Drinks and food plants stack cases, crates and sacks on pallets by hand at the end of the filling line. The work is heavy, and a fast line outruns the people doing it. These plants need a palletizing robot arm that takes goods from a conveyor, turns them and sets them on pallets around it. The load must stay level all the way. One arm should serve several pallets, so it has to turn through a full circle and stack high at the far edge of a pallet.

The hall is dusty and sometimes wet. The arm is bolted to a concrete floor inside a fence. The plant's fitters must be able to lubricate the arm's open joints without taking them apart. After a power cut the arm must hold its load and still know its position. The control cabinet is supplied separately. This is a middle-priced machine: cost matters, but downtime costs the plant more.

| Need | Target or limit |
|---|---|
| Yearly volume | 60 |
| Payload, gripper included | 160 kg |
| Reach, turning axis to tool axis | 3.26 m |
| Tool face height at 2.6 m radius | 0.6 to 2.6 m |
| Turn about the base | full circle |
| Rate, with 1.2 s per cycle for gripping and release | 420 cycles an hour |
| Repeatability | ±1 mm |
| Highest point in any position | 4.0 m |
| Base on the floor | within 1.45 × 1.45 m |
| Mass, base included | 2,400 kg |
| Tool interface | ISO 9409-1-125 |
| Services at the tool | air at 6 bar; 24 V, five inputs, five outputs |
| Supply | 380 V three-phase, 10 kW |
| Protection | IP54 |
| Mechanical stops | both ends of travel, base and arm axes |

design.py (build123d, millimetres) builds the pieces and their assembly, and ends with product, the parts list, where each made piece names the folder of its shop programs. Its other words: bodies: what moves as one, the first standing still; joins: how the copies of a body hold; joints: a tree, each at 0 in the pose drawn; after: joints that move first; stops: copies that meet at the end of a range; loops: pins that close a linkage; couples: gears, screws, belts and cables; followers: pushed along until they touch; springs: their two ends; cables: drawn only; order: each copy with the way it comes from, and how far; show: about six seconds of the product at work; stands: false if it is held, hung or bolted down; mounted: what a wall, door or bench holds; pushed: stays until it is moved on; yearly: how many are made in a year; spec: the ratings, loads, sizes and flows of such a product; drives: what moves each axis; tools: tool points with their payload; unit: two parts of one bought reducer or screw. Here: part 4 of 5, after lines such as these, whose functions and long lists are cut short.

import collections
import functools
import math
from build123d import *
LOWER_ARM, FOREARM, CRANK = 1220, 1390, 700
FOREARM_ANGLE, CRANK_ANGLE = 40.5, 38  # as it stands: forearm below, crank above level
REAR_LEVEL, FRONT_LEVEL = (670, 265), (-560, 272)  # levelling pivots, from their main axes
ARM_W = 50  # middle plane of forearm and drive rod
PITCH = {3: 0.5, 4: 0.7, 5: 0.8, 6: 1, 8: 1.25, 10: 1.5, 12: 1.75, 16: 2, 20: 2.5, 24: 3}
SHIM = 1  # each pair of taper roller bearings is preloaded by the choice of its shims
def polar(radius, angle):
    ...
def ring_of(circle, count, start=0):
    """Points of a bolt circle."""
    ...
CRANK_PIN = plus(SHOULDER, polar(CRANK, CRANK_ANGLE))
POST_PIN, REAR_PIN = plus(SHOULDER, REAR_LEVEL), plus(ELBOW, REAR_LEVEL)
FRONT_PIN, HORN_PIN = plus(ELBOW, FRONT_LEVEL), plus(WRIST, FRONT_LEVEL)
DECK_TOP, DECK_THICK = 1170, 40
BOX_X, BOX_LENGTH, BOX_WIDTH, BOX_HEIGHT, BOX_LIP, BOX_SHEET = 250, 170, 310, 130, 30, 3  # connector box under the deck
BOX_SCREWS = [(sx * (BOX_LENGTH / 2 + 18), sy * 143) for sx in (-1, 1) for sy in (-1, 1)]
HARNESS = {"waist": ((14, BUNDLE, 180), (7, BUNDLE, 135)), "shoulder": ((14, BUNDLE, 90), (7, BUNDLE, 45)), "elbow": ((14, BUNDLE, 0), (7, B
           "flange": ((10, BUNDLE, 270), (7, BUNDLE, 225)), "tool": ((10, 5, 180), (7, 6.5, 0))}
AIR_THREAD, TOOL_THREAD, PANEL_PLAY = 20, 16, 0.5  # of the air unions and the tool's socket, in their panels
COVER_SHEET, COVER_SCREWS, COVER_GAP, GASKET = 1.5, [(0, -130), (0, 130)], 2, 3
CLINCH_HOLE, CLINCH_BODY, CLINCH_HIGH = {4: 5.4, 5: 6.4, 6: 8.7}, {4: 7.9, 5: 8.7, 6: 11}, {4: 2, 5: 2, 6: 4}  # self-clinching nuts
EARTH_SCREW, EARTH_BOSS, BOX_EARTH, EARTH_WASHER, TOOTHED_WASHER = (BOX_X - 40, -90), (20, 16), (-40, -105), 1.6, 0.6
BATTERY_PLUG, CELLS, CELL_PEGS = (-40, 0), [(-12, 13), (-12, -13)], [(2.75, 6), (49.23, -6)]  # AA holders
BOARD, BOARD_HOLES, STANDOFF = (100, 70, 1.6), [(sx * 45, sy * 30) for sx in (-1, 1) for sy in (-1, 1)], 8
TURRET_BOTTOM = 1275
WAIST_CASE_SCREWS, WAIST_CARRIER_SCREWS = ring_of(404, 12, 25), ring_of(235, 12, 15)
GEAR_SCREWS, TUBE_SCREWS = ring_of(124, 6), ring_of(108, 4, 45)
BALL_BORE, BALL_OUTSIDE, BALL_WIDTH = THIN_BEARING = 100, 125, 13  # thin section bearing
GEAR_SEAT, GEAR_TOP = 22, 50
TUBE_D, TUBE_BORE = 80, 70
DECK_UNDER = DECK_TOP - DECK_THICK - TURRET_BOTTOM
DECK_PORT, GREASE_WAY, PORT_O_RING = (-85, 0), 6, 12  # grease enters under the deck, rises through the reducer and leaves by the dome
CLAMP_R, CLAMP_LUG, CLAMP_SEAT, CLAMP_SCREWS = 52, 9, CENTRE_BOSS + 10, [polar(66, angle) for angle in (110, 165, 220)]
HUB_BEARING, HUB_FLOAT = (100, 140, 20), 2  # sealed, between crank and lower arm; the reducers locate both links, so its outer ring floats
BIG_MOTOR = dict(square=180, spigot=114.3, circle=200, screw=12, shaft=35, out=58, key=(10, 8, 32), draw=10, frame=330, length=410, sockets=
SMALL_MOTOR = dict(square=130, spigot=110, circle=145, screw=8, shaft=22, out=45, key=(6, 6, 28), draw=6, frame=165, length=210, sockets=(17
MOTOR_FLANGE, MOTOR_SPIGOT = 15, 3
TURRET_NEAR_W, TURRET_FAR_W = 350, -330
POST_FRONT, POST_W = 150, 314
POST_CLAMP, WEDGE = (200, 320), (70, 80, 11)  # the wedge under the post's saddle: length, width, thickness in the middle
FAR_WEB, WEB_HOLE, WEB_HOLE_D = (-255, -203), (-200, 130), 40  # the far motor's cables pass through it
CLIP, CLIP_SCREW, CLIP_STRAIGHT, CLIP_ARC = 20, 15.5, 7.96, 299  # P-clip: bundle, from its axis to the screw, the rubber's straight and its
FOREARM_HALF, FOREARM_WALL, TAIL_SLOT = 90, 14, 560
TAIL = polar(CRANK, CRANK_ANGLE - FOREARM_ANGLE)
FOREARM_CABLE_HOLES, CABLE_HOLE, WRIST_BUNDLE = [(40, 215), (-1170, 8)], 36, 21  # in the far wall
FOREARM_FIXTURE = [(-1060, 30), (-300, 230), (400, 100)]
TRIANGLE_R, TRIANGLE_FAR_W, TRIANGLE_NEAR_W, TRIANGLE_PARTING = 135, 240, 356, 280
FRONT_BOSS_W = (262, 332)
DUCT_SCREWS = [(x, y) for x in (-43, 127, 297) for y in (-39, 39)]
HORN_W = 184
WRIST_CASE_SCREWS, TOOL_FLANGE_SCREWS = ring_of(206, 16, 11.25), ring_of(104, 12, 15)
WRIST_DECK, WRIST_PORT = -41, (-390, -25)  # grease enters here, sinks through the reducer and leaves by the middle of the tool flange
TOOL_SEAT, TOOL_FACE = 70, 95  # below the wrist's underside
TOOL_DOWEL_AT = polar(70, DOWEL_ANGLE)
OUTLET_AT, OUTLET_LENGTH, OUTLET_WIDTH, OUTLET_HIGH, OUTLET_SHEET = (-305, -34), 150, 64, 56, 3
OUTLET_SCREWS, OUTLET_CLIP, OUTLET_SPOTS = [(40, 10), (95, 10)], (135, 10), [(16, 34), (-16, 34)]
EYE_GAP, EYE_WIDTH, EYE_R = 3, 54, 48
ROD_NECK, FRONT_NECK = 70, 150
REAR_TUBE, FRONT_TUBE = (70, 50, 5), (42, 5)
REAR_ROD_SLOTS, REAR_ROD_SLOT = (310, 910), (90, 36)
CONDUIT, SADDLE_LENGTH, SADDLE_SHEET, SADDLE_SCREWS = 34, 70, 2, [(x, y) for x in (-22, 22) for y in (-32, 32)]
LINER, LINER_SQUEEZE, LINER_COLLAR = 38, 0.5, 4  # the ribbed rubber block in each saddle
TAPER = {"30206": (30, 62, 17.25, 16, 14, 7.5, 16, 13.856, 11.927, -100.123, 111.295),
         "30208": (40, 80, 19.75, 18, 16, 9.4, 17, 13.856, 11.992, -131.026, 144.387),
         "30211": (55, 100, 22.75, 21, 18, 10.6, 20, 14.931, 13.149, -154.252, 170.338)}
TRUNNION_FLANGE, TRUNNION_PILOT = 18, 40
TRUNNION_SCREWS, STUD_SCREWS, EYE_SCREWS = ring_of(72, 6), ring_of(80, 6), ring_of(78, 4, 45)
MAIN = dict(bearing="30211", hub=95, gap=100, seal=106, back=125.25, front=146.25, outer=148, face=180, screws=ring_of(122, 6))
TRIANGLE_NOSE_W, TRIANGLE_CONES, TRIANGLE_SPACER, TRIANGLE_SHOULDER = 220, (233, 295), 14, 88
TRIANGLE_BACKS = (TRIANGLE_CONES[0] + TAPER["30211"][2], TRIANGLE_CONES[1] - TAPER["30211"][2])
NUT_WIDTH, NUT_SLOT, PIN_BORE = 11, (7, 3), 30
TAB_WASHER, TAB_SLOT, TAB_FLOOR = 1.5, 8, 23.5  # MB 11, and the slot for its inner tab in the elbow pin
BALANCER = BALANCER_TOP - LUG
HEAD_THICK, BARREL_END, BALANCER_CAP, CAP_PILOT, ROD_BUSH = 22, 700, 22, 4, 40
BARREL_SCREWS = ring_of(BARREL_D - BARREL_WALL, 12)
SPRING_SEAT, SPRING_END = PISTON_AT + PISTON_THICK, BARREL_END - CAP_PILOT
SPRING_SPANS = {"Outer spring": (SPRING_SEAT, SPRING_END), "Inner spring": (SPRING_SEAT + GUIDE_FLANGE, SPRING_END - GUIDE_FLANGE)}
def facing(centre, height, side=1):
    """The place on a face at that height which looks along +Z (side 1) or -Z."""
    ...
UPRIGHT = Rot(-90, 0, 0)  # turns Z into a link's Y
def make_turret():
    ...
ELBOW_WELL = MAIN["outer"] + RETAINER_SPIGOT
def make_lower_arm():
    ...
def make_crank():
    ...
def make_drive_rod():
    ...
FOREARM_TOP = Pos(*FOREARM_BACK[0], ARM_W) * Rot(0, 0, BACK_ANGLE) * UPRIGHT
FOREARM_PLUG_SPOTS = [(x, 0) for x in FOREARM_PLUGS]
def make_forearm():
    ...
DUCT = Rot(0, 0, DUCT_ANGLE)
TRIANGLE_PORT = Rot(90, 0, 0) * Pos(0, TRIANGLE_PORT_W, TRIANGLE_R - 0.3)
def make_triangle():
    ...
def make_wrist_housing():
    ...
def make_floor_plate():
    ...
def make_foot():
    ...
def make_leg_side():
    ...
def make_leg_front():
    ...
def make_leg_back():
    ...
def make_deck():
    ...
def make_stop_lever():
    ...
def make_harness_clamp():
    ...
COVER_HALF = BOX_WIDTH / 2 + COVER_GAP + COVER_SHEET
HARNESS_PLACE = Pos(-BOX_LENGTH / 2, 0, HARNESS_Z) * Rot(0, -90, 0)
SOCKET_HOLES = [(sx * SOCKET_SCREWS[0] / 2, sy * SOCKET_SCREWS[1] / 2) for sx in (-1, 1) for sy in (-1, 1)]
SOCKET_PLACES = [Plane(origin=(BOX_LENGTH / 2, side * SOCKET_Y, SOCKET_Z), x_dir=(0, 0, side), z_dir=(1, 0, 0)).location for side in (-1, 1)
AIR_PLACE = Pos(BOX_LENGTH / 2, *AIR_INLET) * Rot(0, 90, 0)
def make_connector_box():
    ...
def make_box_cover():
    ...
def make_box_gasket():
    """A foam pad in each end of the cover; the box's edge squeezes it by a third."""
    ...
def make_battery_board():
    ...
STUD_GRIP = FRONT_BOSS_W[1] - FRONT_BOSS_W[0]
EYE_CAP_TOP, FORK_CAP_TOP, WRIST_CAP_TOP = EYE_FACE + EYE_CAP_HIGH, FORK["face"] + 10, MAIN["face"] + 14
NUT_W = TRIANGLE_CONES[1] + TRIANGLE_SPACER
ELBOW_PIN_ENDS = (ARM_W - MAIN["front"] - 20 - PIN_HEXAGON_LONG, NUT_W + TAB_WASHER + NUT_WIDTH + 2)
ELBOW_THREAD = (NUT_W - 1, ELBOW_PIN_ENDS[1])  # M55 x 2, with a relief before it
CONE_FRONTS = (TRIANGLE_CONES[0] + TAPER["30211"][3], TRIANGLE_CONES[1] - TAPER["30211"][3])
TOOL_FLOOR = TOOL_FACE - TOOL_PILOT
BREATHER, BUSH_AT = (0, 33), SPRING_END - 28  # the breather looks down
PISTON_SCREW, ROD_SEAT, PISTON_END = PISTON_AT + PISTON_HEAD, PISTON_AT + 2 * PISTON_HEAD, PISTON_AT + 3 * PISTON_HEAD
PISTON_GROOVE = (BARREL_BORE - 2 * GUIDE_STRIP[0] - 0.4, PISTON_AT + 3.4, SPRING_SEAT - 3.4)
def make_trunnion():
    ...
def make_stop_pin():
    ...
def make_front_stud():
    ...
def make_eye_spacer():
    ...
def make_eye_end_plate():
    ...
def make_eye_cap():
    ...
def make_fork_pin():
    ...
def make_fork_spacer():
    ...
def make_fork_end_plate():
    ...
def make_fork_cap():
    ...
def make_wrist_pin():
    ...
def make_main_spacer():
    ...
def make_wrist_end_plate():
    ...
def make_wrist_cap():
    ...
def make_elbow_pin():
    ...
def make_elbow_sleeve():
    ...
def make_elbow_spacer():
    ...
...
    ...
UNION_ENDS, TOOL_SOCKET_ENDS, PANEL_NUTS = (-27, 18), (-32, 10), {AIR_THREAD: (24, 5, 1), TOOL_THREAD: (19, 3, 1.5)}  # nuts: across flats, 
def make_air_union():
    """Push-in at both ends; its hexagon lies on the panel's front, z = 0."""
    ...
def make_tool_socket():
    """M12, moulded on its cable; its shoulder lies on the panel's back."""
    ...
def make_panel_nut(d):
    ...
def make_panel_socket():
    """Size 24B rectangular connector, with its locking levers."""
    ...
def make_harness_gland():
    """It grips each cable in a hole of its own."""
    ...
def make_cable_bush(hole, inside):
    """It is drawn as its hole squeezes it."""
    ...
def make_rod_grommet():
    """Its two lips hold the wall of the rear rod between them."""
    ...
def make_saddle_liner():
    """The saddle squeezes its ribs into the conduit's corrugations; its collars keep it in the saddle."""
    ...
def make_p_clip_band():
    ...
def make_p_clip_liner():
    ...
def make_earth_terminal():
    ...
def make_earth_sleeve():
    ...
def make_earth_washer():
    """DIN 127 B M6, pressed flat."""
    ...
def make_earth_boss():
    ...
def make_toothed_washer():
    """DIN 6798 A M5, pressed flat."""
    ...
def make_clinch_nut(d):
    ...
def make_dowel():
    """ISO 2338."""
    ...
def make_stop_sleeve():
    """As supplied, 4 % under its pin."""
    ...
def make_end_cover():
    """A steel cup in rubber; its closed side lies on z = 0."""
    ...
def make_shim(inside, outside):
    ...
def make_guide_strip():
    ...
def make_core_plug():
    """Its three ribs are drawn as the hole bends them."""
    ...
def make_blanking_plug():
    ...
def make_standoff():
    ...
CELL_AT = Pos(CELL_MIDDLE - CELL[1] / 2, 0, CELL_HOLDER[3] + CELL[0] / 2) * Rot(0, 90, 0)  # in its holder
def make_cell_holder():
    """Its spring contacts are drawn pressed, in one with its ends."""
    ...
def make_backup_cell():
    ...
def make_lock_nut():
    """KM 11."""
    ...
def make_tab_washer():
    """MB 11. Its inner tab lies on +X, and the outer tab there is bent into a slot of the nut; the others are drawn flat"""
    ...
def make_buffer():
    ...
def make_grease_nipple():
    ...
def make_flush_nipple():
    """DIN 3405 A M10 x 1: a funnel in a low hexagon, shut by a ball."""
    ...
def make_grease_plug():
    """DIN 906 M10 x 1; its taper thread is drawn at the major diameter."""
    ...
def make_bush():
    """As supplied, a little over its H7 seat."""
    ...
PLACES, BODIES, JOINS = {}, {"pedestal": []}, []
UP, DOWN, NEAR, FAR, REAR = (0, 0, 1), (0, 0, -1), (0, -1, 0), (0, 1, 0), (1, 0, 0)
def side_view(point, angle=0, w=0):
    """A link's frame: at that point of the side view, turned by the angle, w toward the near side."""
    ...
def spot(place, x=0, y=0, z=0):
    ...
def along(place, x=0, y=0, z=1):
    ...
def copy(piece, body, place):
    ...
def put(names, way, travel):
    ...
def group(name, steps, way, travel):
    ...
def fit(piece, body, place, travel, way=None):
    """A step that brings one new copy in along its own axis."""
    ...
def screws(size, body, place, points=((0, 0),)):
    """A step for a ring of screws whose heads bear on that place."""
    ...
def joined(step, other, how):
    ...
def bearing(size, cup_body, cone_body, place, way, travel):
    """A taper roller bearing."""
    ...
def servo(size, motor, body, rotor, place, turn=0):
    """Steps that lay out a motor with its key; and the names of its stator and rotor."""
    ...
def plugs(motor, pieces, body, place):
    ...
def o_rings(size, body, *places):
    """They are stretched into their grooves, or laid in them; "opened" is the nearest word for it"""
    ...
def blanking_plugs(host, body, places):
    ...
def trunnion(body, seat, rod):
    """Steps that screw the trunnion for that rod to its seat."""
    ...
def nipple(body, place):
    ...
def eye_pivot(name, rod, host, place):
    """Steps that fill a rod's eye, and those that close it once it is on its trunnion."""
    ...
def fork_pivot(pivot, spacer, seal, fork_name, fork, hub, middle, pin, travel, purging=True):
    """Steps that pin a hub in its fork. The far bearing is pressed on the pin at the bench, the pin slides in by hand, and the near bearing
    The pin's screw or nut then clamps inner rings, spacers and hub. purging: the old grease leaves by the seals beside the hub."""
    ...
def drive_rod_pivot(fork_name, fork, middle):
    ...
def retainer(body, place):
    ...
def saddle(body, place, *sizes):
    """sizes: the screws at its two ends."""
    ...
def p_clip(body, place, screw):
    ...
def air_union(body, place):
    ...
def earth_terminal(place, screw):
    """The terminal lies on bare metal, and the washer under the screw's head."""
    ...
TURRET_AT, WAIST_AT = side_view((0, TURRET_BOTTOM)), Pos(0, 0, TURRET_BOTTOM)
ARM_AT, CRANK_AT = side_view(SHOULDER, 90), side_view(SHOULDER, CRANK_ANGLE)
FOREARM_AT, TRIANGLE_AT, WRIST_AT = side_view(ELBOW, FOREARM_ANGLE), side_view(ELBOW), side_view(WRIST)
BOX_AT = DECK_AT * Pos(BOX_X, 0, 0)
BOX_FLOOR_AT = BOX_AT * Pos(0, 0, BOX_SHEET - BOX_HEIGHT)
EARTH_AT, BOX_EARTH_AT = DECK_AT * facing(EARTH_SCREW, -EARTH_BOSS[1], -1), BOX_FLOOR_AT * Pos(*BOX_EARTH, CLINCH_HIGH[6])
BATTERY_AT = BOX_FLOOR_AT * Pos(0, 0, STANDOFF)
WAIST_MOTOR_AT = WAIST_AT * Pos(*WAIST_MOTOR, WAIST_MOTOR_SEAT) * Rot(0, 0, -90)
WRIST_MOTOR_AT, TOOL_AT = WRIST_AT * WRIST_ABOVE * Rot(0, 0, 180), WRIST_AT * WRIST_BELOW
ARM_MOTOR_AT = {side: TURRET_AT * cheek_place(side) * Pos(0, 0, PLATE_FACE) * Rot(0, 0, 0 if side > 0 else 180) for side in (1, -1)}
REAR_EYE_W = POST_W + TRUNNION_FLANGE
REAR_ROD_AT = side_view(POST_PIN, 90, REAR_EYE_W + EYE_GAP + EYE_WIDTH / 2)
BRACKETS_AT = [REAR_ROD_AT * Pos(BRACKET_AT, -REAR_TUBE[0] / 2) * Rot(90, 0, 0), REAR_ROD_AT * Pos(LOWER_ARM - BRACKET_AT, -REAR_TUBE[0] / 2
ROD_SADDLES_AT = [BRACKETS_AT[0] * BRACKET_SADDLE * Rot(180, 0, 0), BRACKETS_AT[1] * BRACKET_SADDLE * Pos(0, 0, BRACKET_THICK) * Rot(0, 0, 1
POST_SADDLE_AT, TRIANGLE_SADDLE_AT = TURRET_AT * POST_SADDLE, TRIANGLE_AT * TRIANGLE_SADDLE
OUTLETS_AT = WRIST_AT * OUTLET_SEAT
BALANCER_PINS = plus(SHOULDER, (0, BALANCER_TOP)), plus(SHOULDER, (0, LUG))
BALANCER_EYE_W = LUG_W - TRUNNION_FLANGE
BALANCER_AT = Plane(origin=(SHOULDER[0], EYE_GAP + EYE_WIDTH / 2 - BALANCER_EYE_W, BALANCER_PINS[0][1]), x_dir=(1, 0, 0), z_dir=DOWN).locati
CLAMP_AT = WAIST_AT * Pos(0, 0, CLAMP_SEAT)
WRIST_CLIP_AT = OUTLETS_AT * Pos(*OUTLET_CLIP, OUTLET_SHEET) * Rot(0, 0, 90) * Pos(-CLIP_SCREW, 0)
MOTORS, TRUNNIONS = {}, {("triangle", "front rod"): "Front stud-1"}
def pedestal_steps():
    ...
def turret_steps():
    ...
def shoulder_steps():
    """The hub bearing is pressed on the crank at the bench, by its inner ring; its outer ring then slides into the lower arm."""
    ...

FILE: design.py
def elbow_steps():
    forearm = copy("Forearm", "forearm", FOREARM_AT)
    top = FOREARM_AT * FOREARM_TOP
    steps = [put(forearm, UP, 400), joined(put([copy("Core plug", "forearm", top * Pos(*point)) for point in FOREARM_PLUG_SPOTS], along(top), 30), forearm, "press")]
    steps += [joined(fit("Forearm bush", "forearm", FOREARM_AT * facing(point, ARM_W - FOREARM_HALF, -1), 30), forearm, "press") for point in FOREARM_CABLE_HOLES]
    steps += [blanking_plugs(forearm, "forearm", [FOREARM_AT * facing(point, ARM_W + side * FOREARM_HALF, side) for point in FOREARM_FIXTURE]) for side in (1, -1)]
    middle = ARM_AT * Pos(LOWER_ARM, 0, ARM_W)
    steps += fork_pivot(MAIN, "Main spacer", "Seal 80x100x10", "Lower arm-1", "lower arm", "forearm", middle, copy("Elbow pin", "forearm", FOREARM_AT), 520, purging=False)
    steps += [fit("Elbow sleeve", "forearm", FOREARM_AT * Pos(0, 0, ARM_W + MAIN["front"]), 150)]
    for side in (1, -1):
        steps += retainer("lower arm", middle * facing((0, 0), side * ELBOW_WELL, side))
    name = copy("Triangle", "triangle", TRIANGLE_AT)
    triangle = [{"put": [name]}, bearing("30211", "triangle", "forearm", TRIANGLE_AT * facing((0, 0), TRIANGLE_BACKS[0], -1), FAR, 60),
                joined(fit("Seal 70x100x10", "triangle", TRIANGLE_AT * facing((0, 0), TRIANGLE_NOSE_W + 11, -1), 30, FAR), name, "press"), nipple("triangle", TRIANGLE_AT * TRIANGLE_PORT),
                fit("Cone spacer", "forearm", TRIANGLE_AT * Pos(0, 0, CONE_FRONTS[0]), 120), fit("Shim 55x68", "forearm", TRIANGLE_AT * Pos(0, 0, CONE_FRONTS[1] - SHIM), 100),
                bearing("30211", "triangle", "forearm", TRIANGLE_AT * Pos(0, 0, TRIANGLE_BACKS[1]), NEAR, 100), fit("Elbow spacer", "forearm", TRIANGLE_AT * Pos(0, 0, TRIANGLE_CONES[1]), 80),
                joined(fit("Seal 70x100x10", "triangle", TRIANGLE_AT * facing((0, 0), NUT_W - 1, -1), 80, NEAR), name, "press"), *trunnion("triangle", TRIANGLE_AT * facing(REAR_LEVEL, POST_W), "rear rod")]
    steps += [*group("triangle", triangle, NEAR, 140), fit("Tab washer", "forearm", FOREARM_AT * Pos(0, 0, NUT_W), 70), fit("Lock nut", "forearm", FOREARM_AT * Pos(0, 0, NUT_W + TAB_WASHER), 70)]
    steps += [joined(fit("Pin bush", "forearm", FOREARM_AT * facing((0, 0), w, side), 60), "Elbow pin-1", "press") for w, side in zip(ELBOW_PIN_ENDS, (-1, 1))]
    steps += [fit("Drive rod", "drive rod", side_view(CRANK_PIN, 90, ARM_W), 300, REAR)]
    return steps + drive_rod_pivot("Crank-1", "crank", CRANK_AT * Pos(CRANK, 0, ARM_W)) + drive_rod_pivot(forearm, "forearm", FOREARM_AT * Pos(*TAIL, ARM_W))


def rear_rod_steps():
    tube = copy("Rear rod", "rear rod", REAR_ROD_AT)
    weldment, fills, closes = [{"put": [tube]}], [], []
    for host, place in (("turret", side_view(POST_PIN, 90, REAR_EYE_W)), ("triangle", side_view(REAR_PIN, -90, REAR_EYE_W))):
        name = copy("Rod eye", "rear rod", place)
        weldment.append(joined(put(name, along(place, -1, 0, 0), 30), tube, "weld"))  # fillet weld all round; both bores are finished after welding
        fill, close = eye_pivot(name, "rear rod", host, place)
        fills, closes = fills + fill, closes + close
    weldment.append(joined(put([copy("Conduit bracket", "rear rod", place) for place in BRACKETS_AT], REAR, 30), tube, "weld"))
    grommets = joined(put([copy("Rod grommet", "rear rod", REAR_ROD_AT * Pos(x, 0, REAR_TUBE[1] / 2)) for x in REAR_ROD_SLOTS], NEAR, 20), tube, "snap")
    return group("rear rod", [*weldment, grommets, *fills], NEAR, 80) + closes


def balancer_steps():
    """The springs are closed up in a press. A split collar between the end and the rod's eye then holds the cartridge at its length until both eyes are on their trunnions."""
    top, bottom = (side_view(pin, angle, BALANCER_EYE_W) * Rot(180, 0, 0) for pin, angle in zip(BALANCER_PINS, (-90, 90)))
    barrel, head, upper = copy("Barrel", "barrel", BALANCER_AT), copy("Balancer head", "barrel", BALANCER_AT), copy("Rod eye", "barrel", top)
    rod, lower = copy("Piston rod", "piston", BALANCER_AT * facing((0, 0), BALANCER - ROD_NECK, -1)), copy("Rod eye", "piston", bottom)
    end = copy("Balancer end", "barrel", BALANCER_AT)
    bush = joined(fit("Bush", "barrel", BALANCER_AT * Pos(0, 0, BUSH_AT), 60, UP), end, "press")
    cartridge = [{"put": [rod]}, joined(put(lower, DOWN, 30), rod, "weld"), *group("balancer end", [{"put": [end]}, bush], UP, 620),
                 fit("Spring guide", "barrel", BALANCER_AT * facing((0, 0), SPRING_END, -1), 600),
                 *[fit(name, "barrel", BALANCER_AT * Pos(0, 0, seat), 600, UP) for name, (seat, _) in SPRING_SPANS.items()],
                 fit("Spring guide", "piston", BALANCER_AT * Pos(0, 0, SPRING_SEAT), 150, UP), fit("Piston", "piston", BALANCER_AT, 60, UP),
                 screws("M20x55", "piston", BALANCER_AT * facing((0, 0), PISTON_SCREW, -1)),
                 {"put": [copy("Guide strip", "piston", BALANCER_AT * Pos(0, 0, PISTON_GROOVE[1] + 0.1))], "in_place": "wound"}]
    steps = [{"put": [barrel]}, joined(put(head, UP, 30), barrel, "weld"), joined(put(upper, UP, 30), head, "weld"), *group("spring cartridge", cartridge, DOWN, 640),
             screws("M6x35", "barrel", BALANCER_AT * Pos(0, 0, BARREL_END + BALANCER_CAP), BARREL_SCREWS)]
    (fill_top, close_top), (fill_bottom, close_bottom) = eye_pivot(upper, "barrel", "lower arm", top), eye_pivot(lower, "piston", "turret", bottom)
    return group("balancer", steps + fill_top + fill_bottom, FAR, 100) + close_top + close_bottom


def wrist_steps():
    housing = copy("Wrist housing", "wrist", WRIST_AT)
    reducer = [{"put": [copy("Wrist reducer case", "wrist", TOOL_AT), copy("Wrist reducer carrier", "flange", TOOL_AT)]}, o_rings("185x3", "wrist", TOOL_AT * Pos(0, 0, -4)),
               o_rings(f"{PORT_O_RING}x3", "flange", TOOL_AT * Pos(0, 0, TOOL_SEAT - 1.2)), joined(fit("Dowel", "flange", TOOL_AT * Pos(*TOOL_DOWEL_AT, TOOL_SEAT - 10), 20), "Wrist reducer carrier-1", "press")]
    steps = [{"put": [housing]}, *group("wrist reducer", reducer, DOWN, 40), screws("M8x65", "wrist", TOOL_AT * Pos(0, 0, WRIST_CASE_FLANGE), WRIST_CASE_SCREWS),
             fit("Tool flange", "flange", TOOL_AT, 30), screws("M10x30", "flange", TOOL_AT * Pos(0, 0, TOOL_FACE - 13), TOOL_FLANGE_SCREWS),
             joined(fit("Seal 40x62x7", "wrist", WRIST_MOTOR_AT * facing((0, 0), -15, -1), 40, UP), housing, "press"),
             fit("Grease nipple", "wrist", WRIST_AT * UPRIGHT * Pos(*WRIST_PORT, WRIST_DECK), 20), fit("Grease plug", "flange", TOOL_AT * Pos(0, 0, TOOL_FLOOR), 20)]
    motor, MOTORS["flange"] = servo("Wrist", SMALL_MOTOR, "wrist", "flange rotor", WRIST_MOTOR_AT)
    shaft = WRIST_MOTOR_AT * Rot(180, 0, 0)
    motor += [fit("Wrist reducer input gear", "flange rotor", shaft, 60), screws("M6x45", "flange rotor", shaft * Pos(0, 0, WRIST_GEAR_END))]
    steps += [*group("wrist motor", motor, UP, 110), screws("M8x30", "wrist", WRIST_MOTOR_AT * Pos(0, 0, MOTOR_FLANGE), ring_of(SMALL_MOTOR["circle"], 4, 45))]
    steps += trunnion("wrist", WRIST_AT * facing(FRONT_LEVEL, HORN_W), "front rod")
    # the front rod comes with the wrist, and is pinned to the triangle last
    horn, front = side_view(HORN_PIN, FOREARM_ANGLE, HORN_W + TRUNNION_FLANGE), side_view(FRONT_PIN, FOREARM_ANGLE + 180, FRONT_BOSS_W[0]) * Rot(180, 0, 0)
    tube = copy("Front rod", "front rod", horn * Pos(0, 0, EYE_GAP + EYE_WIDTH / 2))
    eyes = [copy("Front rod eye", "front rod", place) for place in (horn, front)]
    (fill_horn, close_horn), (fill_front, close_front) = eye_pivot(eyes[0], "front rod", "wrist", horn), eye_pivot(eyes[1], "front rod", "triangle", front)
    rod = [{"put": [tube]}, *[joined(put(name, along(place, -1, 0, 0), 30), tube, "weld") for name, place in zip(eyes, (horn, front))], *fill_horn, *fill_front]
    steps += [*group("front rod", rod, NEAR, 80), *close_horn]
    steps = group("wrist", steps, along(FOREARM_AT, -1, 0, 0), 300)
    middle, stud = WRIST_AT * Pos(0, 0, ARM_W), TRIANGLE_AT * facing(FRONT_LEVEL, FRONT_BOSS_W[0], -1)
    steps += fork_pivot(MAIN, "Main spacer", "Seal 80x100x10", housing, "wrist", "forearm", middle, copy("Wrist pin", "forearm", middle), 360)
    steps += [fit("Wrist end plate", "forearm", middle * Pos(0, 0, MAIN["front"]), 60), screws("M16x40", "forearm", middle * Pos(0, 0, MAIN["front"] + 10))]
    for half in (middle, middle * Rot(180, 0, 0)):
        steps += [fit("Shim 80x100", "wrist", half * Pos(0, 0, MAIN["outer"]), 50), fit("Wrist cap", "wrist", half, 50), screws("M8x20", "wrist", half * Pos(0, 0, MAIN["face"] + 5.5), MAIN["screws"]),
                  nipple("wrist", half * Pos(0, 0, WRIST_CAP_TOP))]
    return steps + [fit("Front stud", "triangle", stud, 150, NEAR), screws("M8x30", "triangle", stud * facing((0, 0), -STUD_GRIP - 12, -1), STUD_SCREWS), *close_front]


def harness_steps():
    """The clinch nuts go into the bare box and are masked; they and the cover's toothed washers carry the earth."""
    box, floor = copy("Connector box", "pedestal", BOX_AT), BOX_FLOOR_AT
    board, holders = copy("Battery board", "pedestal", BATTERY_AT), [BATTERY_AT * Pos(*cell, BOARD[2]) for cell in CELLS]
    battery = [{"put": [board]}, joined(put([copy("Cell holder", "pedestal", place) for place in holders], UP, 10), board, "press")]  # their contacts are soldered too
    battery += [joined(fit("Backup cell", "pedestal", place * CELL_AT, 20, UP), f"Cell holder-{k}", "snap") for k, place in enumerate(holders, 1)]
    steps = [{"put": [box]}, joined(put([copy("Clinch nut M5", "pedestal", floor * Pos(*point)) for point in COVER_SCREWS], UP, 10), box, "press"),
             joined(fit("Clinch nut M6", "pedestal", floor * Pos(*BOX_EARTH), 10), box, "press"), *earth_terminal(BOX_EARTH_AT, "M6x8"), *air_union("pedestal", BOX_AT * AIR_PLACE),
             joined(put([copy("Clinch nut M4", "pedestal", BOX_AT * place * facing(point, -BOX_SHEET, -1)) for place in SOCKET_PLACES for point in SOCKET_HOLES], (-1, 0, 0), 10), box, "press"),
             put([copy("Standoff", "pedestal", floor * Pos(*point)) for point in BOARD_HOLES], UP, 20), *group("battery board", battery, UP, 20),
             screws("M3x6", "pedestal", BATTERY_AT * Pos(0, 0, BOARD[2]), BOARD_HOLES)]
    for piece, place in zip(("Power socket", "Signal socket"), SOCKET_PLACES):
        steps += [fit(piece, "pedestal", BOX_AT * place, 40), screws("M4x10", "pedestal", BOX_AT * place * Pos(0, 0, 4), SOCKET_HOLES)]
    steps += [joined({"put": [copy("Harness gland", "pedestal", BOX_AT * HARNESS_PLACE)], "in_place": "threaded"}, box, "press")]  # it is slit, and folded into its hole
    steps = earth_terminal(EARTH_AT, "M6x16") + group("connector box", steps, DOWN, 40)
    cover, under = copy("Box cover", "pedestal", BOX_AT), BOX_AT * facing((0, 0), -BOX_HEIGHT - COVER_SHEET, -1)
    pads = [joined(fit("Box gasket", "pedestal", BOX_AT * Rot(0, 0, turn) * Pos(0, COVER_HALF - COVER_SHEET) * Plane.XZ.location, 10), cover, "glue") for turn in (0, 180)]
    steps += [joined(fit("Tube bush", "pedestal", WAIST_AT * facing((0, 0), DECK_UNDER - 10, -1), 30), "Cable tube-1", "press"),
              joined({"put": [copy("Harness gland", "turret", CLAMP_AT * Pos(0, 0, BOX_SHEET))], "in_place": "threaded"}, "Harness clamp-1", "press")]
    steps += [{**screws("M6x16", "pedestal", BOX_AT * facing((0, 0), -BOX_SHEET, -1), BOX_SCREWS), "travel": BOX_HEIGHT + 40}, *group("box cover", [{"put": [cover]}, *pads], DOWN, 210),
              put([copy("Toothed washer", "pedestal", under * Pos(*point)) for point in COVER_SCREWS], DOWN, 10), screws("M5x8", "pedestal", under * Pos(0, 0, TOOTHED_WASHER), COVER_SCREWS)]
    for place in (WAIST_MOTOR_AT, *ARM_MOTOR_AT.values()):
        steps += plugs(BIG_MOTOR, ("Power plug", "Encoder plug"), "turret", place)
    outlets = [{"put": [copy("Outlet bracket", "wrist", OUTLETS_AT)]}, *air_union("wrist", OUTLETS_AT * AIR_OUTLET),
               fit("Tool socket", "wrist", OUTLETS_AT * TOOL_OUTLET, 20, REAR), fit("Tool socket nut", "wrist", OUTLETS_AT * TOOL_OUTLET, 20)]
    steps += [*group("outlets", outlets, FAR, 40), screws("M6x16", "wrist", OUTLETS_AT * Pos(0, 0, OUTLET_SHEET), OUTLET_SCREWS), *p_clip("wrist", WRIST_CLIP_AT, "M5x16")]
    steps += plugs(SMALL_MOTOR, ("Wrist power plug", "Wrist encoder plug"), "wrist", WRIST_MOTOR_AT)
    steps += [fit("Saddle wedge", "turret", TURRET_AT * facing(POST_CLAMP, TURRET_NEAR_W) * Rot(0, 0, 90), 30), *saddle("turret", POST_SADDLE_AT, "M6x20", "M6x35")]
    for place in ROD_SADDLES_AT:
        steps += saddle("rear rod", place, "M6x8", "M6x8")
    steps += saddle("triangle", TRIANGLE_SADDLE_AT, "M6x12", "M6x12")
    duct = TRIANGLE_AT * DUCT * Pos(0, 0, TRIANGLE_NEAR_W)
    return steps + [fit("Duct cover", "triangle", duct, 30), screws("M5x12", "triangle", duct * Pos(0, 0, DUCT_SHEET), DUCT_SCREWS)]


def placed(piece, shape):
    return [place * shape for place in PLACES[piece]]


ORDER = pedestal_steps() + turret_steps() + shoulder_steps() + elbow_steps() + rear_rod_steps() + balancer_steps() + wrist_steps() + harness_steps()

if __name__ == "__main__":
    assembly = Compound(children=[
        *placed("Floor plate", make_floor_plate()),  # Floor plate
        *placed("Deck", make_deck()),  # Deck
        *placed("Leg side", make_leg_side()),  # Leg side
        *placed("Leg front", make_leg_front()),  # Leg front
        *placed("Leg back", make_leg_back()),  # Leg back
        *placed("Foot", make_foot()),  # Foot
        *placed("Earth boss", make_earth_boss()),  # Earth boss
        *placed("Stop pin", make_stop_pin()),  # Stop pin
        *placed("Stop lever", make_stop_lever()),  # Stop lever
        *placed("Stop sleeve", make_stop_sleeve()),  # Stop sleeve
        *placed("Turret", make_turret()),  # Turret
        *placed("Waist reducer case", make_waist_reducer_case()),  # Waist reducer case
        *placed("Waist reducer carrier", make_waist_reducer_carrier()),  # Waist reducer carrier
        *placed("Waist reducer input", make_waist_reducer_input()),  # Waist reducer input
        *placed("Centre gear", make_centre_gear()),  # Centre gear
        *placed("Ball bearing outer ring", make_ball_outer_ring(THIN_BEARING)),  # Ball bearing outer ring
        *placed("Ball bearing inner ring", make_ball_inner_ring(THIN_BEARING)),  # Ball bearing inner ring
        *placed("Waist reducer bearing outer ring", make_ball_outer_ring(THIN_BEARING)),  # Waist reducer bearing outer ring
        *placed("Waist reducer bearing inner ring", make_ball_inner_ring(THIN_BEARING)),  # Waist reducer bearing inner ring
        *placed("O-ring 365x3", make_o_ring(365, 3)),  # O-ring 365x3
        *placed("O-ring 79x3", make_o_ring(79, 3)),  # O-ring 79x3
        *placed("O-ring 12x3", make_o_ring(PORT_O_RING, 3)),  # O-ring 12x3
        *placed("Cable tube", make_cable_tube()),  # Cable tube
        *placed("Seal 80x100x10", make_seal(80, 100, 10)),  # Seal 80x100x10
        *placed("Main motor stator", make_motor_stator(BIG_MOTOR)),  # Main motor stator
        *placed("Main motor rotor", make_motor_rotor(BIG_MOTOR)),  # Main motor rotor
        *placed("Main motor frame", make_motor_frame(BIG_MOTOR)),  # Main motor frame
        *placed("Main motor brake", make_motor_brake(BIG_MOTOR)),  # Main motor brake
        *placed("Main motor encoder", make_encoder()),  # Main motor encoder
        *placed("Main motor key", make_key(BIG_MOTOR)),  # Main motor key
        *placed("Pinion", make_pinion()),  # Pinion
        *placed("End cover", make_end_cover()),  # End cover
        *placed("Eye end plate", make_eye_end_plate()),  # Eye end plate
        *placed("Buffer", make_buffer()),  # Buffer
        *placed("Grease nipple", make_grease_nipple()),  # Grease nipple
        *placed("Grease plug", make_grease_plug()),  # Grease plug
        *placed("Flush nipple", make_flush_nipple()),  # Flush nipple
        *placed("Web bush", make_cable_bush(WEB_HOLE_D, 22)),  # Web bush
        *placed("P-clip 20 band", make_p_clip_band()),  # P-clip 20 band
        *placed("P-clip 20 liner", make_p_clip_liner()),  # P-clip 20 liner
        *placed("Trunnion", make_trunnion()),  # Trunnion
        *placed("Lower arm", make_lower_arm()),  # Lower arm
        *placed("Hub bearing outer ring", make_ball_outer_ring(HUB_BEARING, sealed=True)),  # Hub bearing outer ring

        *placed("Hub bearing inner ring", make_ball_inner_ring(HUB_BEARING)),  # Hub bearing inner ring
        *placed("Crank", make_crank()),  # Crank
        *placed("Core plug", make_core_plug()),  # Core plug
        *placed("Blanking plug", make_blanking_plug()),  # Blanking plug
        *placed("Arm reducer case", make_arm_reducer_case()),  # Arm reducer case
        *placed("Arm reducer carrier", make_arm_reducer_carrier()),  # Arm reducer carrier
        *placed("O-ring 279x3", make_o_ring(279, 3)),  # O-ring 279x3
        *placed("O-ring 219x3", make_o_ring(219, 3)),  # O-ring 219x3
        *placed("Motor plate", make_motor_plate()),  # Motor plate
        *placed("Seal 60x80x8", make_seal(60, 80, 8)),  # Seal 60x80x8
        *placed("Arm reducer input gear", make_arm_input_gear()),  # Arm reducer input gear
        *placed("Forearm", make_forearm()),  # Forearm
        *placed("Forearm bush", make_cable_bush(CABLE_HOLE, WRIST_BUNDLE)),  # Forearm bush
        *placed("Main spacer", make_main_spacer()),  # Main spacer
        *placed("Bearing 30211 cup", make_taper_cup("30211")),  # Bearing 30211 cup
        *placed("Bearing 30211 cone", make_taper_cone("30211")),  # Bearing 30211 cone
        *placed("Elbow pin", make_elbow_pin()),  # Elbow pin
        *placed("Elbow sleeve", make_elbow_sleeve()),  # Elbow sleeve
        *placed("Retainer", make_retainer()),  # Retainer
        *placed("Seal 70x90x10", make_seal(70, 90, 10)),  # Seal 70x90x10
        *placed("Shim 80x100", make_shim(80, 100)),  # Shim 80x100
        *placed("Triangle", make_triangle()),  # Triangle
        *placed("Seal 70x100x10", make_seal(70, 100, 10)),  # Seal 70x100x10
        *placed("Cone spacer", make_cone_spacer()),  # Cone spacer
        *placed("Shim 55x68", make_shim(55, 68)),  # Shim 55x68
        *placed("Elbow spacer", make_elbow_spacer()),  # Elbow spacer
        *placed("Tab washer", make_tab_washer()),  # Tab washer
        *placed("Lock nut", make_lock_nut()),  # Lock nut
        *placed("Pin bush", make_cable_bush(PIN_BORE, 26)),  # Pin bush
        *placed("Drive rod", make_drive_rod()),  # Drive rod
        *placed("Fork pin", make_fork_pin()),  # Fork pin
        *placed("Fork spacer", make_fork_spacer()),  # Fork spacer
        *placed("Bearing 30208 cup", make_taper_cup("30208")),  # Bearing 30208 cup
        *placed("Bearing 30208 cone", make_taper_cone("30208")),  # Bearing 30208 cone
        *placed("Fork end plate", make_fork_end_plate()),  # Fork end plate
        *placed("Shim 63x80", make_shim(63, 80)),  # Shim 63x80
        *placed("Fork cap", make_fork_cap()),  # Fork cap
        *placed("Rear rod", make_rear_rod()),  # Rear rod
        *placed("Rod eye", make_rod_eye()),  # Rod eye
        *placed("Seal 35x52x7", make_seal(35, 52, 7)),  # Seal 35x52x7
        *placed("Bearing 30206 cup", make_taper_cup("30206")),  # Bearing 30206 cup
        *placed("Bearing 30206 cone", make_taper_cone("30206")),  # Bearing 30206 cone
        *placed("Eye spacer", make_eye_spacer()),  # Eye spacer
        *placed("Shim 50x62", make_shim(50, 62)),  # Shim 50x62
        *placed("Eye cap", make_eye_cap()),  # Eye cap
        *placed("Conduit bracket", make_conduit_bracket()),  # Conduit bracket
        *placed("Rod grommet", make_rod_grommet()),  # Rod grommet
        *placed("Barrel", make_barrel()),  # Barrel
        *placed("Balancer head", make_balancer_head()),  # Balancer head
        *placed("Piston rod", make_piston_rod()),  # Piston rod
        *placed("Balancer end", make_balancer_end()),  # Balancer end
        *placed("Bush", make_bush()),  # Bush
        *placed("Spring guide", make_spring_guide()),  # Spring guide
        *placed("Inner spring", make_inner_spring()),  # Inner spring
        *placed("Outer spring", make_outer_spring()),  # Outer spring
        *placed("Piston", make_piston()),  # Piston
        *placed("Guide strip", make_guide_strip()),  # Guide strip
        *placed("Wrist housing", make_wrist_housing()),  # Wrist housing
        *placed("Wrist reducer case", make_wrist_reducer_case()),  # Wrist reducer case
        *placed("Wrist reducer carrier", make_wrist_reducer_carrier()),  # Wrist reducer carrier
        *placed("O-ring 185x3", make_o_ring(185, 3)),  # O-ring 185x3
        *placed("Dowel", make_dowel()),  # Dowel
        *placed("Tool flange", make_tool_flange()),  # Tool flange
        *placed("Seal 40x62x7", make_seal(40, 62, 7)),  # Seal 40x62x7
        *placed("Wrist motor stator", make_motor_stator(SMALL_MOTOR)),  # Wrist motor stator
        *placed("Wrist motor rotor", make_motor_rotor(SMALL_MOTOR)),  # Wrist motor rotor
        *placed("Wrist motor frame", make_motor_frame(SMALL_MOTOR)),  # Wrist motor frame
        *placed("Wrist motor brake", make_motor_brake(SMALL_MOTOR)),  # Wrist motor brake
        *placed("Wrist motor encoder", make_encoder()),  # Wrist motor encoder
        *placed("Wrist motor key", make_key(SMALL_MOTOR)),  # Wrist motor key
        *placed("Wrist reducer input gear", make_wrist_input_gear()),  # Wrist reducer input gear
        *placed("Front rod", make_front_rod()),  # Front rod
        *placed("Front rod eye", make_front_rod_eye()),  # Front rod eye
        *placed("Wrist pin", make_wrist_pin()),  # Wrist pin
        *placed("Wrist end plate", make_wrist_end_plate()),  # Wrist end plate
        *placed("Wrist cap", make_wrist_cap()),  # Wrist cap
        *placed("Front stud", make_front_stud()),  # Front stud
        *placed("Connector box", make_connector_box()),  # Connector box
        *placed("Clinch nut M5", make_clinch_nut(5)),  # Clinch nut M5
        *placed("Clinch nut M6", make_clinch_nut(6)),  # Clinch nut M6
        *placed("Clinch nut M4", make_clinch_nut(4)),  # Clinch nut M4
        *placed("Standoff", make_standoff()),  # Standoff
        *placed("Battery board", make_battery_board()),  # Battery board
        *placed("Cell holder", make_cell_holder()),  # Cell holder
        *placed("Backup cell", make_backup_cell()),  # Backup cell
        *placed("Power socket", make_panel_socket()),  # Power socket
        *placed("Signal socket", make_panel_socket()),  # Signal socket
        *placed("Air union", make_air_union()),  # Air union
        *placed("Air union nut", make_panel_nut(AIR_THREAD)),  # Air union nut
        *placed("Harness clamp", make_harness_clamp()),  # Harness clamp
        *placed("Harness gland", make_harness_gland()),  # Harness gland
        *placed("Earth washer", make_earth_washer()),  # Earth washer
        *placed("Earth terminal", make_earth_terminal()),  # Earth terminal
        *placed("Earth sleeve", make_earth_sleeve()),  # Earth sleeve
        *placed("Box cover", make_box_cover()),  # Box cover
        *placed("Box gasket", make_box_gasket()),  # Box gasket
        *placed("Toothed washer", make_toothed_washer()),  # Toothed washer
        *placed("Tube bush", make_cable_bush(TUBE_BORE, TUBE_BORE - 5)),  # Tube bush
        *placed("Power plug", make_plug(BIG_MOTOR, 0, 14)),  # Power plug
        *placed("Encoder plug", make_plug(BIG_MOTOR, 1, 7)),  # Encoder plug
        *placed("Wrist power plug", make_plug(SMALL_MOTOR, 0, 10)),  # Wrist power plug
        *placed("Wrist encoder plug", make_plug(SMALL_MOTOR, 1, 7)),  # Wrist encoder plug
        *placed("Outlet bracket", make_outlet_bracket()),  # Outlet bracket
        *placed("Tool socket", make_tool_socket()),  # Tool socket
        *placed("Tool socket nut", make_panel_nut(TOOL_THREAD)),  # Tool socket nut
        *placed("Saddle wedge", make_saddle_wedge()),  # Saddle wedge
        *placed("Saddle liner", make_saddle_liner()),  # Saddle liner
        *placed("Conduit saddle", make_conduit_saddle()),  # Conduit saddle
        *placed("Duct cover", make_duct_cover()),  # Duct cover
        *placed("Screw M3x6", make_screw(3, 6)),  # Screw M3x6
        *placed("Screw M4x10", make_screw(4, 10)),  # Screw M4x10
        *placed("Screw M5x8", make_screw(5, 8)),  # Screw M5x8
        *placed("Screw M5x10", make_screw(5, 10)),  # Screw M5x10
        *placed("Screw M5x12", make_screw(5, 12)),  # Screw M5x12
        *placed("Screw M5x16", make_screw(5, 16)),  # Screw M5x16
        *placed("Screw M6x8", make_screw(6, 8)),  # Screw M6x8
        *placed("Screw M6x12", make_screw(6, 12)),  # Screw M6x12
        *placed("Screw M6x16", make_screw(6, 16)),  # Screw M6x16
        *placed("Screw M6x20", make_screw(6, 20)),  # Screw M6x20
        *placed("Screw M6x25", make_screw(6, 25)),  # Screw M6x25
        *placed("Screw M6x35", make_screw(6, 35)),  # Screw M6x35
        *placed("Screw M6x45", make_screw(6, 45)),  # Screw M6x45
        *placed("Screw M8x20", make_screw(8, 20)),  # Screw M8x20
        *placed("Screw M8x25", make_screw(8, 25)),  # Screw M8x25
        *placed("Screw M8x30", make_screw(8, 30)),  # Screw M8x30
        *placed("Screw M8x35", make_screw(8, 35)),  # Screw M8x35
        *placed("Screw M8x65", make_screw(8, 65)),  # Screw M8x65
        *placed("Screw M10x25", make_screw(10, 25)),  # Screw M10x25
        *placed("Screw M10x30", make_screw(10, 30)),  # Screw M10x30
        *placed("Screw M10x50", make_screw(10, 50)),  # Screw M10x50
        *placed("Screw M12x30", make_screw(12, 30)),  # Screw M12x30
        *placed("Screw M12x120", make_screw(12, 120)),  # Screw M12x120
        *placed("Screw M16x40", make_screw(16, 40)),  # Screw M16x40
        *placed("Screw M16x65", make_screw(16, 65)),  # Screw M16x65
        *placed("Screw M16x70", make_screw(16, 70)),  # Screw M16x70
        *placed("Screw M16x150", make_screw(16, 150)),  # Screw M16x150
        *placed("Screw M20x40", make_screw(20, 40)),  # Screw M20x40
        *placed("Screw M20x55", make_screw(20, 55)),  # Screw M20x55
    ])

# ================================================================ product
ORANGE, BLACK, BLACKENED = "#e8561e paint", "#1c1c1e paint", "blackened steel"
S235, S355, C45, ALLOY, DC01, DUCTILE, A356 = "mild steel S235", "structural steel S355", "steel C45", "alloy steel 42CrMo4", "steel DC01", "ductile iron", "aluminium A356"
ACETAL = "acetal (POM)"
# The foundry delivers the A356 castings in T6: solution-treated, quenched and aged.
MADE = {
    (S235, BLACK): ["Floor plate", "Deck", "Leg side", "Leg front", "Leg back", "Foot"],
    ("cast iron", ORANGE): ["Turret"],
    ("cast iron", BLACK): ["Motor plate"],
    (A356, ORANGE): ["Lower arm", "Forearm", "Triangle", "Wrist housing"],
    (DUCTILE, ORANGE): ["Crank", "Drive rod"],
    (S355, ORANGE): ["Rear rod", "Front rod", "Rod eye", "Front rod eye", "Barrel", "Balancer head"],
    (S355, BLACKENED): ["Cable tube", "Balancer end", "Piston", "Stop lever"],
    (S355, "chrome"): ["Piston rod"],
    (S235, ORANGE): ["Conduit bracket"],
    ("aluminium 6061-T6", ORANGE): ["Saddle wedge"],
    (DC01, ORANGE): ["Conduit saddle", "Duct cover"],
    (DC01, BLACK): ["Connector box", "Box cover", "Outlet bracket", "Harness clamp"],
    (ALLOY, BLACKENED): ["Trunnion", "Stop pin", "Fork pin", "Wrist pin", "Elbow pin"],
    (ALLOY, "zinc steel"): ["Front stud"],
    (C45, BLACKENED): ["Eye spacer", "Eye end plate", "Eye cap", "Fork spacer", "Fork end plate", "Fork cap", "Main spacer", "Wrist end plate", "Wrist cap", "Elbow sleeve", "Elbow spacer", "Cone spacer", "Retainer", "Tool flange"],
    ("case-hardening steel 16MnCr5", "ground steel"): ["Centre gear", "Pinion"],
    ("spring steel", BLACK): list(SPRING_SPANS),
    (ACETAL, "white plastic"): ["Spring guide"],
    ("foam", "black rubber"): ["Box gasket"],
    ("FR4", "green"): ["Battery board"],
}
PIECES = {name: {"folder": name.lower().replace(" ", "_"), "material": material, "finish": finish} for (material, finish), names in MADE.items() for name in names}


def thread(d, start, end, male=False, pitch=None):
    return {"male": male, "d": d, "pitch": pitch or PITCH[d], "from": list(start), "to": list(end)}


def buy(name, what, material, finish, grams, threads=()):
    PIECES[name] = {"bought": what, "material": material, "finish": finish, "grams": grams, **({"threads": list(threads)} if threads else {})}


PIECES["Elbow pin"]["threads"] = [thread(55, (0, 0, ELBOW_THREAD[1]), (0, 0, ELBOW_THREAD[0]), True, 2)]
# All screws are of grade 12.9. Those that carry the earth are left dry; the others are set in threadlocker.
PIECES.update({name: {"bought": "ISO4762 " + name.split()[1], "finish": BLACKENED} for name in PLACES if name.startswith("Screw ")})
for size, grams in (("30206", (76, 154)), ("30208", (139, 281)), ("30211", (231, 469))):
    for part, mass in zip(("cup", "cone"), grams):
        buy(f"Bearing {size} {part}", f"taper roller bearing {size}, {TAPER[size][0]} x {TAPER[size][1]} x {TAPER[size][2]}", "bearing steel 100Cr6", "ground steel", mass)
for name, grams in (("Ball bearing outer ring", 142), ("Ball bearing inner ring", 165)):
    buy(name, "thin section bearing 100 x 125 x 13, radial, 18.3 kN", "bearing steel", "ground steel", grams)
for name, grams in (("Hub bearing outer ring", 380), ("Hub bearing inner ring", 450)):
    buy(name, "deep groove ball bearing 61920-2RS C3, 100 x 140 x 20, sealed both sides and greased for life, 42 kN", "bearing steel", "ground steel", grams)
for size, grams in (("35x52x7", 18), ("40x62x7", 27), ("60x80x8", 39), ("70x90x10", 55), ("70x100x10", 78), ("80x100x10", 62)):
    buy("Seal " + size, f"rotary shaft seal {size.replace('x', ' x ')}, type A, nbr", "rubber", "black rubber", grams)
PIECES.update({f"O-ring {size}": {"bought": "ORING " + size, "material": "rubber NBR", "finish": "black rubber"} for size in ("12x3", "79x3", "185x3", "219x3", "279x3", "365x3")})
PIECES["Dowel"] = {"bought": "ISO2338 8x20", "finish": "ground steel"}
PIECES.update({f"Clinch nut M{d}": {"bought": f"CLINCH M{d}", "finish": "zinc steel"} for d in CLINCH_HOLE})
for size, grams in (("50x62", 8.3), ("55x68", 9.9), ("63x80", 15), ("80x100", 22)):
    buy("Shim " + size, f"shim ring {size.replace('x', ' x ')} x {SHIM}, steel, DIN 988", "steel strip, cold rolled", "steel", grams)
WAIST_REDUCER, ARM_REDUCER, WRIST_REDUCER = "hollow cycloidal reducer RV-320C-35.61, 3136 N m", "cycloidal reducer of the RV-500N class with through-bolt output, ratio 159, 4900 N m", "cycloidal reducer RV-80E-81, 784 N m"
buy("Waist reducer case", WAIST_REDUCER, "steel", BLACKENED, 30000)
buy("Waist reducer carrier", WAIST_REDUCER, "steel", BLACKENED, 46500, [thread(16, (x, y, WAIST_FOOT), (x, y, WAIST_FOOT + 32)) for x, y in WAIST_CARRIER_SCREWS])
buy("Waist reducer input", WAIST_REDUCER, "steel", "ground steel", 2800, [thread(8, (x, y, GEAR_SEAT), (x, y, GEAR_SEAT - 20)) for x, y in GEAR_SCREWS])
buy("Waist reducer bearing outer ring", WAIST_REDUCER, "bearing steel", "ground steel", 142)
buy("Waist reducer bearing inner ring", WAIST_REDUCER, "bearing steel", "ground steel", 165)
buy("Arm reducer case", ARM_REDUCER, "steel", BLACKENED, 14500)
buy("Arm reducer carrier", ARM_REDUCER, "steel", "ground steel", 41600)
buy("Arm reducer input gear", ARM_REDUCER, "steel", "ground steel", 1100)
buy("Wrist reducer case", WRIST_REDUCER, "steel", "#4a4c4a paint", 4600)
buy("Wrist reducer carrier", WRIST_REDUCER, "steel", BLACKENED, 8500, [thread(10, (x, y, TOOL_SEAT), (x, y, TOOL_SEAT - 22)) for x, y in TOOL_FLANGE_SCREWS])
buy("Wrist reducer input gear", WRIST_REDUCER, "steel", "ground steel", 400)
for size, motor, what, grams in (("Main", BIG_MOTOR, "AC servo motor 400 V 5.5 kW, 35 N m at 1500 rpm, 3000 rpm at most, with 24 V brake and absolute encoder", (7500, 13000, 9000, 5500, 300)),
                                 ("Wrist", SMALL_MOTOR, "AC servo motor 400 V 2 kW, 7.7 N m at 2500 rpm, 3000 rpm at most, with 24 V brake and absolute encoder", (2300, 3000, 2200, 900, 300))):
    buy(f"{size} motor frame", what, "aluminium", BLACK, grams[0], [thread(d, spot(place, z=14), spot(place), True, 1) for d, place in zip(motor["sockets"], sockets(motor))])
    buy(f"{size} motor stator", what, "electrical steel and copper", "copper", grams[1])
    buy(f"{size} motor rotor", what, "steel", "ground steel", grams[2], [thread(motor["draw"], (0, 0, -motor["out"]), (0, 0, 26 - motor["out"]))])
    buy(f"{size} motor brake", what, "steel", "zinc steel", grams[3])
    buy(f"{size} motor encoder", what, "aluminium", "black plastic", grams[4])
    buy(f"{size} motor key", "parallel key DIN6885 A {} x {} x {}, steel C45".format(*motor["key"]), C45, "ground steel", round(math.prod(motor["key"]) * 0.0073))
for name, what, d, grams in (("Power plug", "motor power plug M28, 4 + 4 poles, 630 V 50 A", BIG_MOTOR["sockets"][0], 190), ("Encoder plug", "encoder plug M20, 10 poles, 50 V 3 A", BIG_MOTOR["sockets"][1], 80),
                             ("Wrist power plug", "motor power plug M17, 4 + 3 poles, 630 V 20 A", SMALL_MOTOR["sockets"][0], 60), ("Wrist encoder plug", "encoder plug M12, 8 poles, 30 V 2 A", SMALL_MOTOR["sockets"][1], 30)):
    buy(name, "keyed " + what, "zinc", BLACK, grams, [thread(d, (0, 0, 0), (0, 0, 14), pitch=1)])
for name, what, d, ends, grams in (("Air union", "push-in bulkhead union for 10 mm hose, M20 x 1, 10 bar", AIR_THREAD, (0, UNION_ENDS[0] + 3), (48, 7)),
                                   ("Tool socket", "panel socket M12, 12 poles, 30 V 1.5 A, M16 x 1.5", TOOL_THREAD, (TOOL_SOCKET_ENDS[1], -OUTLET_SHEET), (24, 3))):
    _, high, pitch = PANEL_NUTS[d]
    buy(name, what, "brass", "nickel", grams[0], [thread(d, (0, 0, ends[0]), (0, 0, ends[1]), True, pitch)])
    buy(name + " nut", f"hexagon panel nut M{d} x {pitch}, brass", "brass", "nickel", grams[1], [thread(d, (0, 0, 0), (0, 0, high), pitch=pitch)])
buy("Power socket", "rectangular panel connector size 24B, modular, 16 power poles 690 V 40 A and 8 brake poles", "aluminium", "grey paint", 420)
buy("Signal socket", "rectangular panel connector size 24B, 64 poles, 50 V 10 A", "aluminium", "grey paint", 380)
buy("Harness gland", "slit rubber cable entry grommet for ten cables, 76 mm hole with a flat, 3 mm panel", "rubber", "black rubber", 48)
for name, hole, inside, grams in (("Tube bush", TUBE_BORE, TUBE_BORE - 5, 18), ("Web bush", WEB_HOLE_D, 22, 26), ("Pin bush", PIN_BORE, 26, 7), ("Forearm bush", CABLE_HOLE, WRIST_BUNDLE, 22)):
    buy(name, f"slit push-in rubber cable bush, {hole} x {inside} x 20", "rubber", "black rubber", grams)
for part, material, finish, grams in (("band", "zinc steel", "zinc steel", 7.7), ("liner", "rubber", "black rubber", 2.1)):
    buy(f"P-clip {CLIP} {part}", f"P-clip {CLIP} mm, band 12 wide, rubber-lined steel, M5", material, finish, grams)
buy("Rod grommet", "oval rubber grommet for a 90 x 36 slot, 5 mm wall", "rubber", "black rubber", 12)
buy("Saddle liner", "slit ribbed rubber clamp block for 34 mm corrugated conduit", "rubber", "black rubber", 50)
buy("Stop sleeve", "polyurethane spring bush 70 x 48 x 50, 92 Shore A", "rubber", "black rubber", 120)
buy("End cover", "sealing end cover 47 x 7, nbr on steel", "rubber", "black rubber", 12)
buy("Earth boss", "weld-on earthing boss M6, 20 x 16, copper-plated steel, with masking cap", S235, "copper", 36, [thread(6, (0, 0, EARTH_BOSS[1]), (0, 0, 0))])
buy("Toothed washer", "serrated lock washer M5, DIN 6798 A, 5.3 x 10 x 0.6", "spring steel", "zinc steel", 0.3)
buy("Earth washer", "spring lock washer M6, DIN 127 B, 6.1 x 11.8 x 1.6", "spring steel", "zinc steel", 0.9)
buy("Earth terminal", "crimp ring terminal M6, yellow, 4-6 mm2", "copper, tinned", "tin", 1.87)
buy("Earth sleeve", "crimp ring terminal M6, yellow, 4-6 mm2", "pvc", "yellow plastic", 0.19)
buy("Core plug", "ribbed push-in plug for a 70 mm hole, head 86", "LDPE", "black plastic", 32)
buy("Blanking plug", "rubber blanking plug for a 9 mm hole, painted over", "rubber", ORANGE, 0.8)
buy("Guide strip", "piston guide strip 15 x 1.5, PTFE and bronze, cut from the coil", "PTFE", "bronze", 42)
for name in ("P-clip 20 band", "Guide strip"):  # steel of 0.8 and PTFE of 1.5
    PIECES[name]["flexible"] = True
buy("Standoff", "hexagon standoff M3 x 8, male and female, brass", "brass", "brass", 1.6, [thread(3, (0, 0, 0), (0, 0, -BOX_SHEET), True), thread(3, (0, 0, STANDOFF), (0, 0, STANDOFF - 6))])
buy("Cell holder", "holder for one AA cell, for circuit boards", ACETAL, "black plastic", 6)
buy("Backup cell", "lithium cell ER14505, size AA, 3.6 V 2.4 Ah", "steel", "grey paint", 18)
buy("Lock nut", "bearing lock nut KM 11, M55x2", "steel", BLACKENED, 160, [thread(55, (0, 0, 0), (0, 0, NUT_WIDTH), pitch=2)])
buy("Tab washer", "lock washer MB 11, DIN 5406, 55 x 81 x 1.5", "steel", "steel", 22)
buy("Buffer", "polyurethane stop buffer 50 x 25, stud M10", "rubber", "black rubber", 85, [thread(10, (0, 0, 0), (0, 0, -25), True)])
buy("Grease nipple", "grease nipple M10x1, DIN 71412 A, straight", "zinc steel", "zinc steel", 6.1, [thread(10, (0, 0, -5.5), (0, 0, 0), True, 1)])
buy("Flush nipple", "flush grease nipple M10x1, DIN 3405 A", "zinc steel", BLACKENED, 5, [thread(10, (0, 0, -5.5), (0, 0, 0), True, 1)])
buy("Grease plug", "taper screw plug DIN906 M10x1, steel, hexagon socket 5", S235, BLACKENED, 3.9, [thread(10, (0, 0, 0), (0, 0, -8), True, 1)])
buy("Bush", "wrapped composite bush 40 x 44 x 40", "steel, bronze and PTFE", "bronze", 78)


def hinge(name, on, moves, at, axis=NEAR, span=None):
    return {"name": name, "type": "hinge", "on": on, "moves": moves, "at": list(at), "axis": list(axis), **({"range": span} if span else {})}


def world(point, w=ARM_W):
    return [point[0], -w, point[1]]


# Electrics. The cabinet is left out: its cables end at the two sockets under the deck
#   380 V three-phase from four servo drives: waist, shoulder and elbow 15 A rated and 39 A peak, flange 4.6 A and 14 A.
#       Power socket (40 A) to each power plug (50 A, the wrist's 20 A): 4 x 4 mm2 in the 14 mm cables, 4 x 1.5 mm2 in the 10 mm one; the fourth core earths the frame.
#       Each drive limits its current and has its breaker in the cabinet. The pedestal's earthing boss and the box's nut each have a 6 mm2 lead to the power socket.
#   24 V from the cabinet's brake relays: 1.2 A for each main brake, 0.8 A for the wrist's, on a pair in each power cable. The brakes hold without current.
#   5 V, 0.2 A from each drive to its absolute encoder, with the data pair: signal socket to each encoder plug, 7 mm cables.
#   3.6 V, 0.2 mA from the battery board keeps the encoders' turn counts: a 4 mm lead to the signal socket, and a pair in each encoder cable.
#   24 V, 1.5 A from a fused output of the cabinet for a hand's valves, with five outputs and five inputs: signal socket to the tool socket on the wrist, 7 mm cable.
#   Air, 6 bar, for a hand's cylinders or ejectors: the box's union to the wrist's, 10 mm hose.
#   The robot works inside a fence. Stop buttons and the gate switch act on the cabinet's safety relay, which takes the torque off the drives and drops the brake relays.
def run(body, *corners):
    """A cable's way on one body, from its first point to its last, with each corner rounded as widely as it can be; a point in line holds it straight."""
    corners = [Vector(corner) for corner in corners]
    legs = [b - a for a, b in zip(corners, corners[1:])]
    bent = [False, *[a.get_angle(b) > 1 for a, b in zip(legs, legs[1:])], False]
    room = [leg.length / max(1, bent[k] + bent[k + 1]) for k, leg in enumerate(legs)]
    stops = [(corners[0], legs[0])]
    for k, corner in enumerate(corners[1:-1]):
        trim = min(room[k], room[k + 1]) * bent[k + 1]
        stops += [(corner - legs[k].normalized() * trim, legs[k]), (corner + legs[k + 1].normalized() * trim, legs[k + 1])]
    stops.append((corners[-1], legs[-1]))
    stops = [stop for stop, after in zip(stops, stops[1:]) if (after[0] - stop[0]).length > 3] + stops[-1:]
    return [[body, [round(v, 1) for v in at], [round(v, 3) for v in way.normalized()]] for at, way in stops]


def cable(d, *runs, finish="black rubber"):
    return {"d": d, "finish": finish, "through": [stop for stops in runs for stop in stops]}


def behind(encoder, level):
    """The back of the box's power or signal socket."""
    return spot(BOX_AT * SOCKET_PLACES[encoder], 0, level, -16)


def in_tube(axis, lead):
    x, y = polar(*HARNESS[axis][lead][1:])
    return -x, y


def riser(axis, lead, start):
    """From a socket through the box's gland, in a hanging loop that takes the waist's twist, to the cable tube."""
    x, y = in_tube(axis, lead)
    wall, _, z = spot(BOX_AT * HARNESS_PLACE, x)
    return run("pedestal", start, (start[0] - 40, *start[1:]), *[(wall + ahead, y, z) for ahead in (45, 7, -5)], (72 - x, y, z), (170 - x, y, LOOP_BOTTOM + x), (x - 30, y, LOOP_BOTTOM + x), (x, y, DECK_TOP - 150))


def arch(axis, lead):
    """Straight through the turret's gland, and forward, away from the crank."""
    rise, corner, _ = ARCHES[axis][lead]
    return [*[(*in_tube(axis, lead), TURRET_BOTTOM + CLAMP_SEAT + z) for z in (-6, 6, 6 + rise)], corner]


def abreast(axis, encoder):
    """How far a cable lies from the middle of its pair."""
    return HARNESS[axis][1 - encoder][0] / 2 * (1 if encoder else -1)


def in_clip(place, *stations, across=0):
    return [spot(place, across, y, CLIP / 2 + 2.3) for y in stations]


def plug_end(motor, place, encoder, lead=70):
    """A corner before the motor's power or encoder plug, and the plug's end."""
    plug, length = place * sockets(motor)[encoder], motor["plugs"][encoder]
    return [spot(plug, z=length + lead), spot(plug, z=length)]


def in_saddle(place, *stations):
    return [spot(place, x, 0, LINER / 2) for x in stations]


# Each lead above the gland: its rise, the corner that it turns round, and its straight before the next clip or bush
ARCHES = {"waist": ((45, (-105, 35, 1490), 0), (70, (-35, 75, 1610), 0)), "shoulder": ((53, (-95, 80, 1423), 76), (59, (-95, 80, 1434), 76)),
          "elbow": ((47, (-85, 68, 1419), 65), (38, (-95, 43, 1404), 39)), "flange": ((51, (-66, 0, 1441), 55), (43, (-50, 0, 1416), 20)),
          "tool": ((45, (-62, 26, 1438), 57), (40, (-75, 17, 1431), 55))}
LOOP_BOTTOM, ELBOW_LOOP_W, POST_CABLE_W, DUCT_CABLE_W = 480, -215, 366, 345
BUNDLE_TURN = 4  # hose and power cable take the bend into the elbow pin abreast
LINER_END = SADDLE_LENGTH / 2 + LINER_COLLAR
# The free bows, each by a point and its heading there. Over the whole range their mouths are at most 432, 450 and 397 apart, and the bows are 447, 530 and 550 long.
LOWER_BOW, UPPER_BOW = ["turret", [210, -440, 1757], [0.16, -0.38, 0.91]], ["triangle", [125, -424, 3208], [-0.94, 0.33, 0]]
WRIST_BOW = ["forearm", spot(WRIST_AT, 95, 35, -236), [-0.74, 0.05, -0.67]]
LOWER_CONDUIT = [*run("turret", *in_saddle(POST_SADDLE_AT, -LINER_END, LINER_END)), LOWER_BOW, *run("rear rod", *in_saddle(ROD_SADDLES_AT[0], -LINER_END, LINER_END))]
UPPER_CONDUIT = [*run("rear rod", *in_saddle(ROD_SADDLES_AT[1], -LINER_END, LINER_END)), UPPER_BOW, *run("triangle", *in_saddle(TRIANGLE_SADDLE_AT, LINER_END, -LINER_END))]
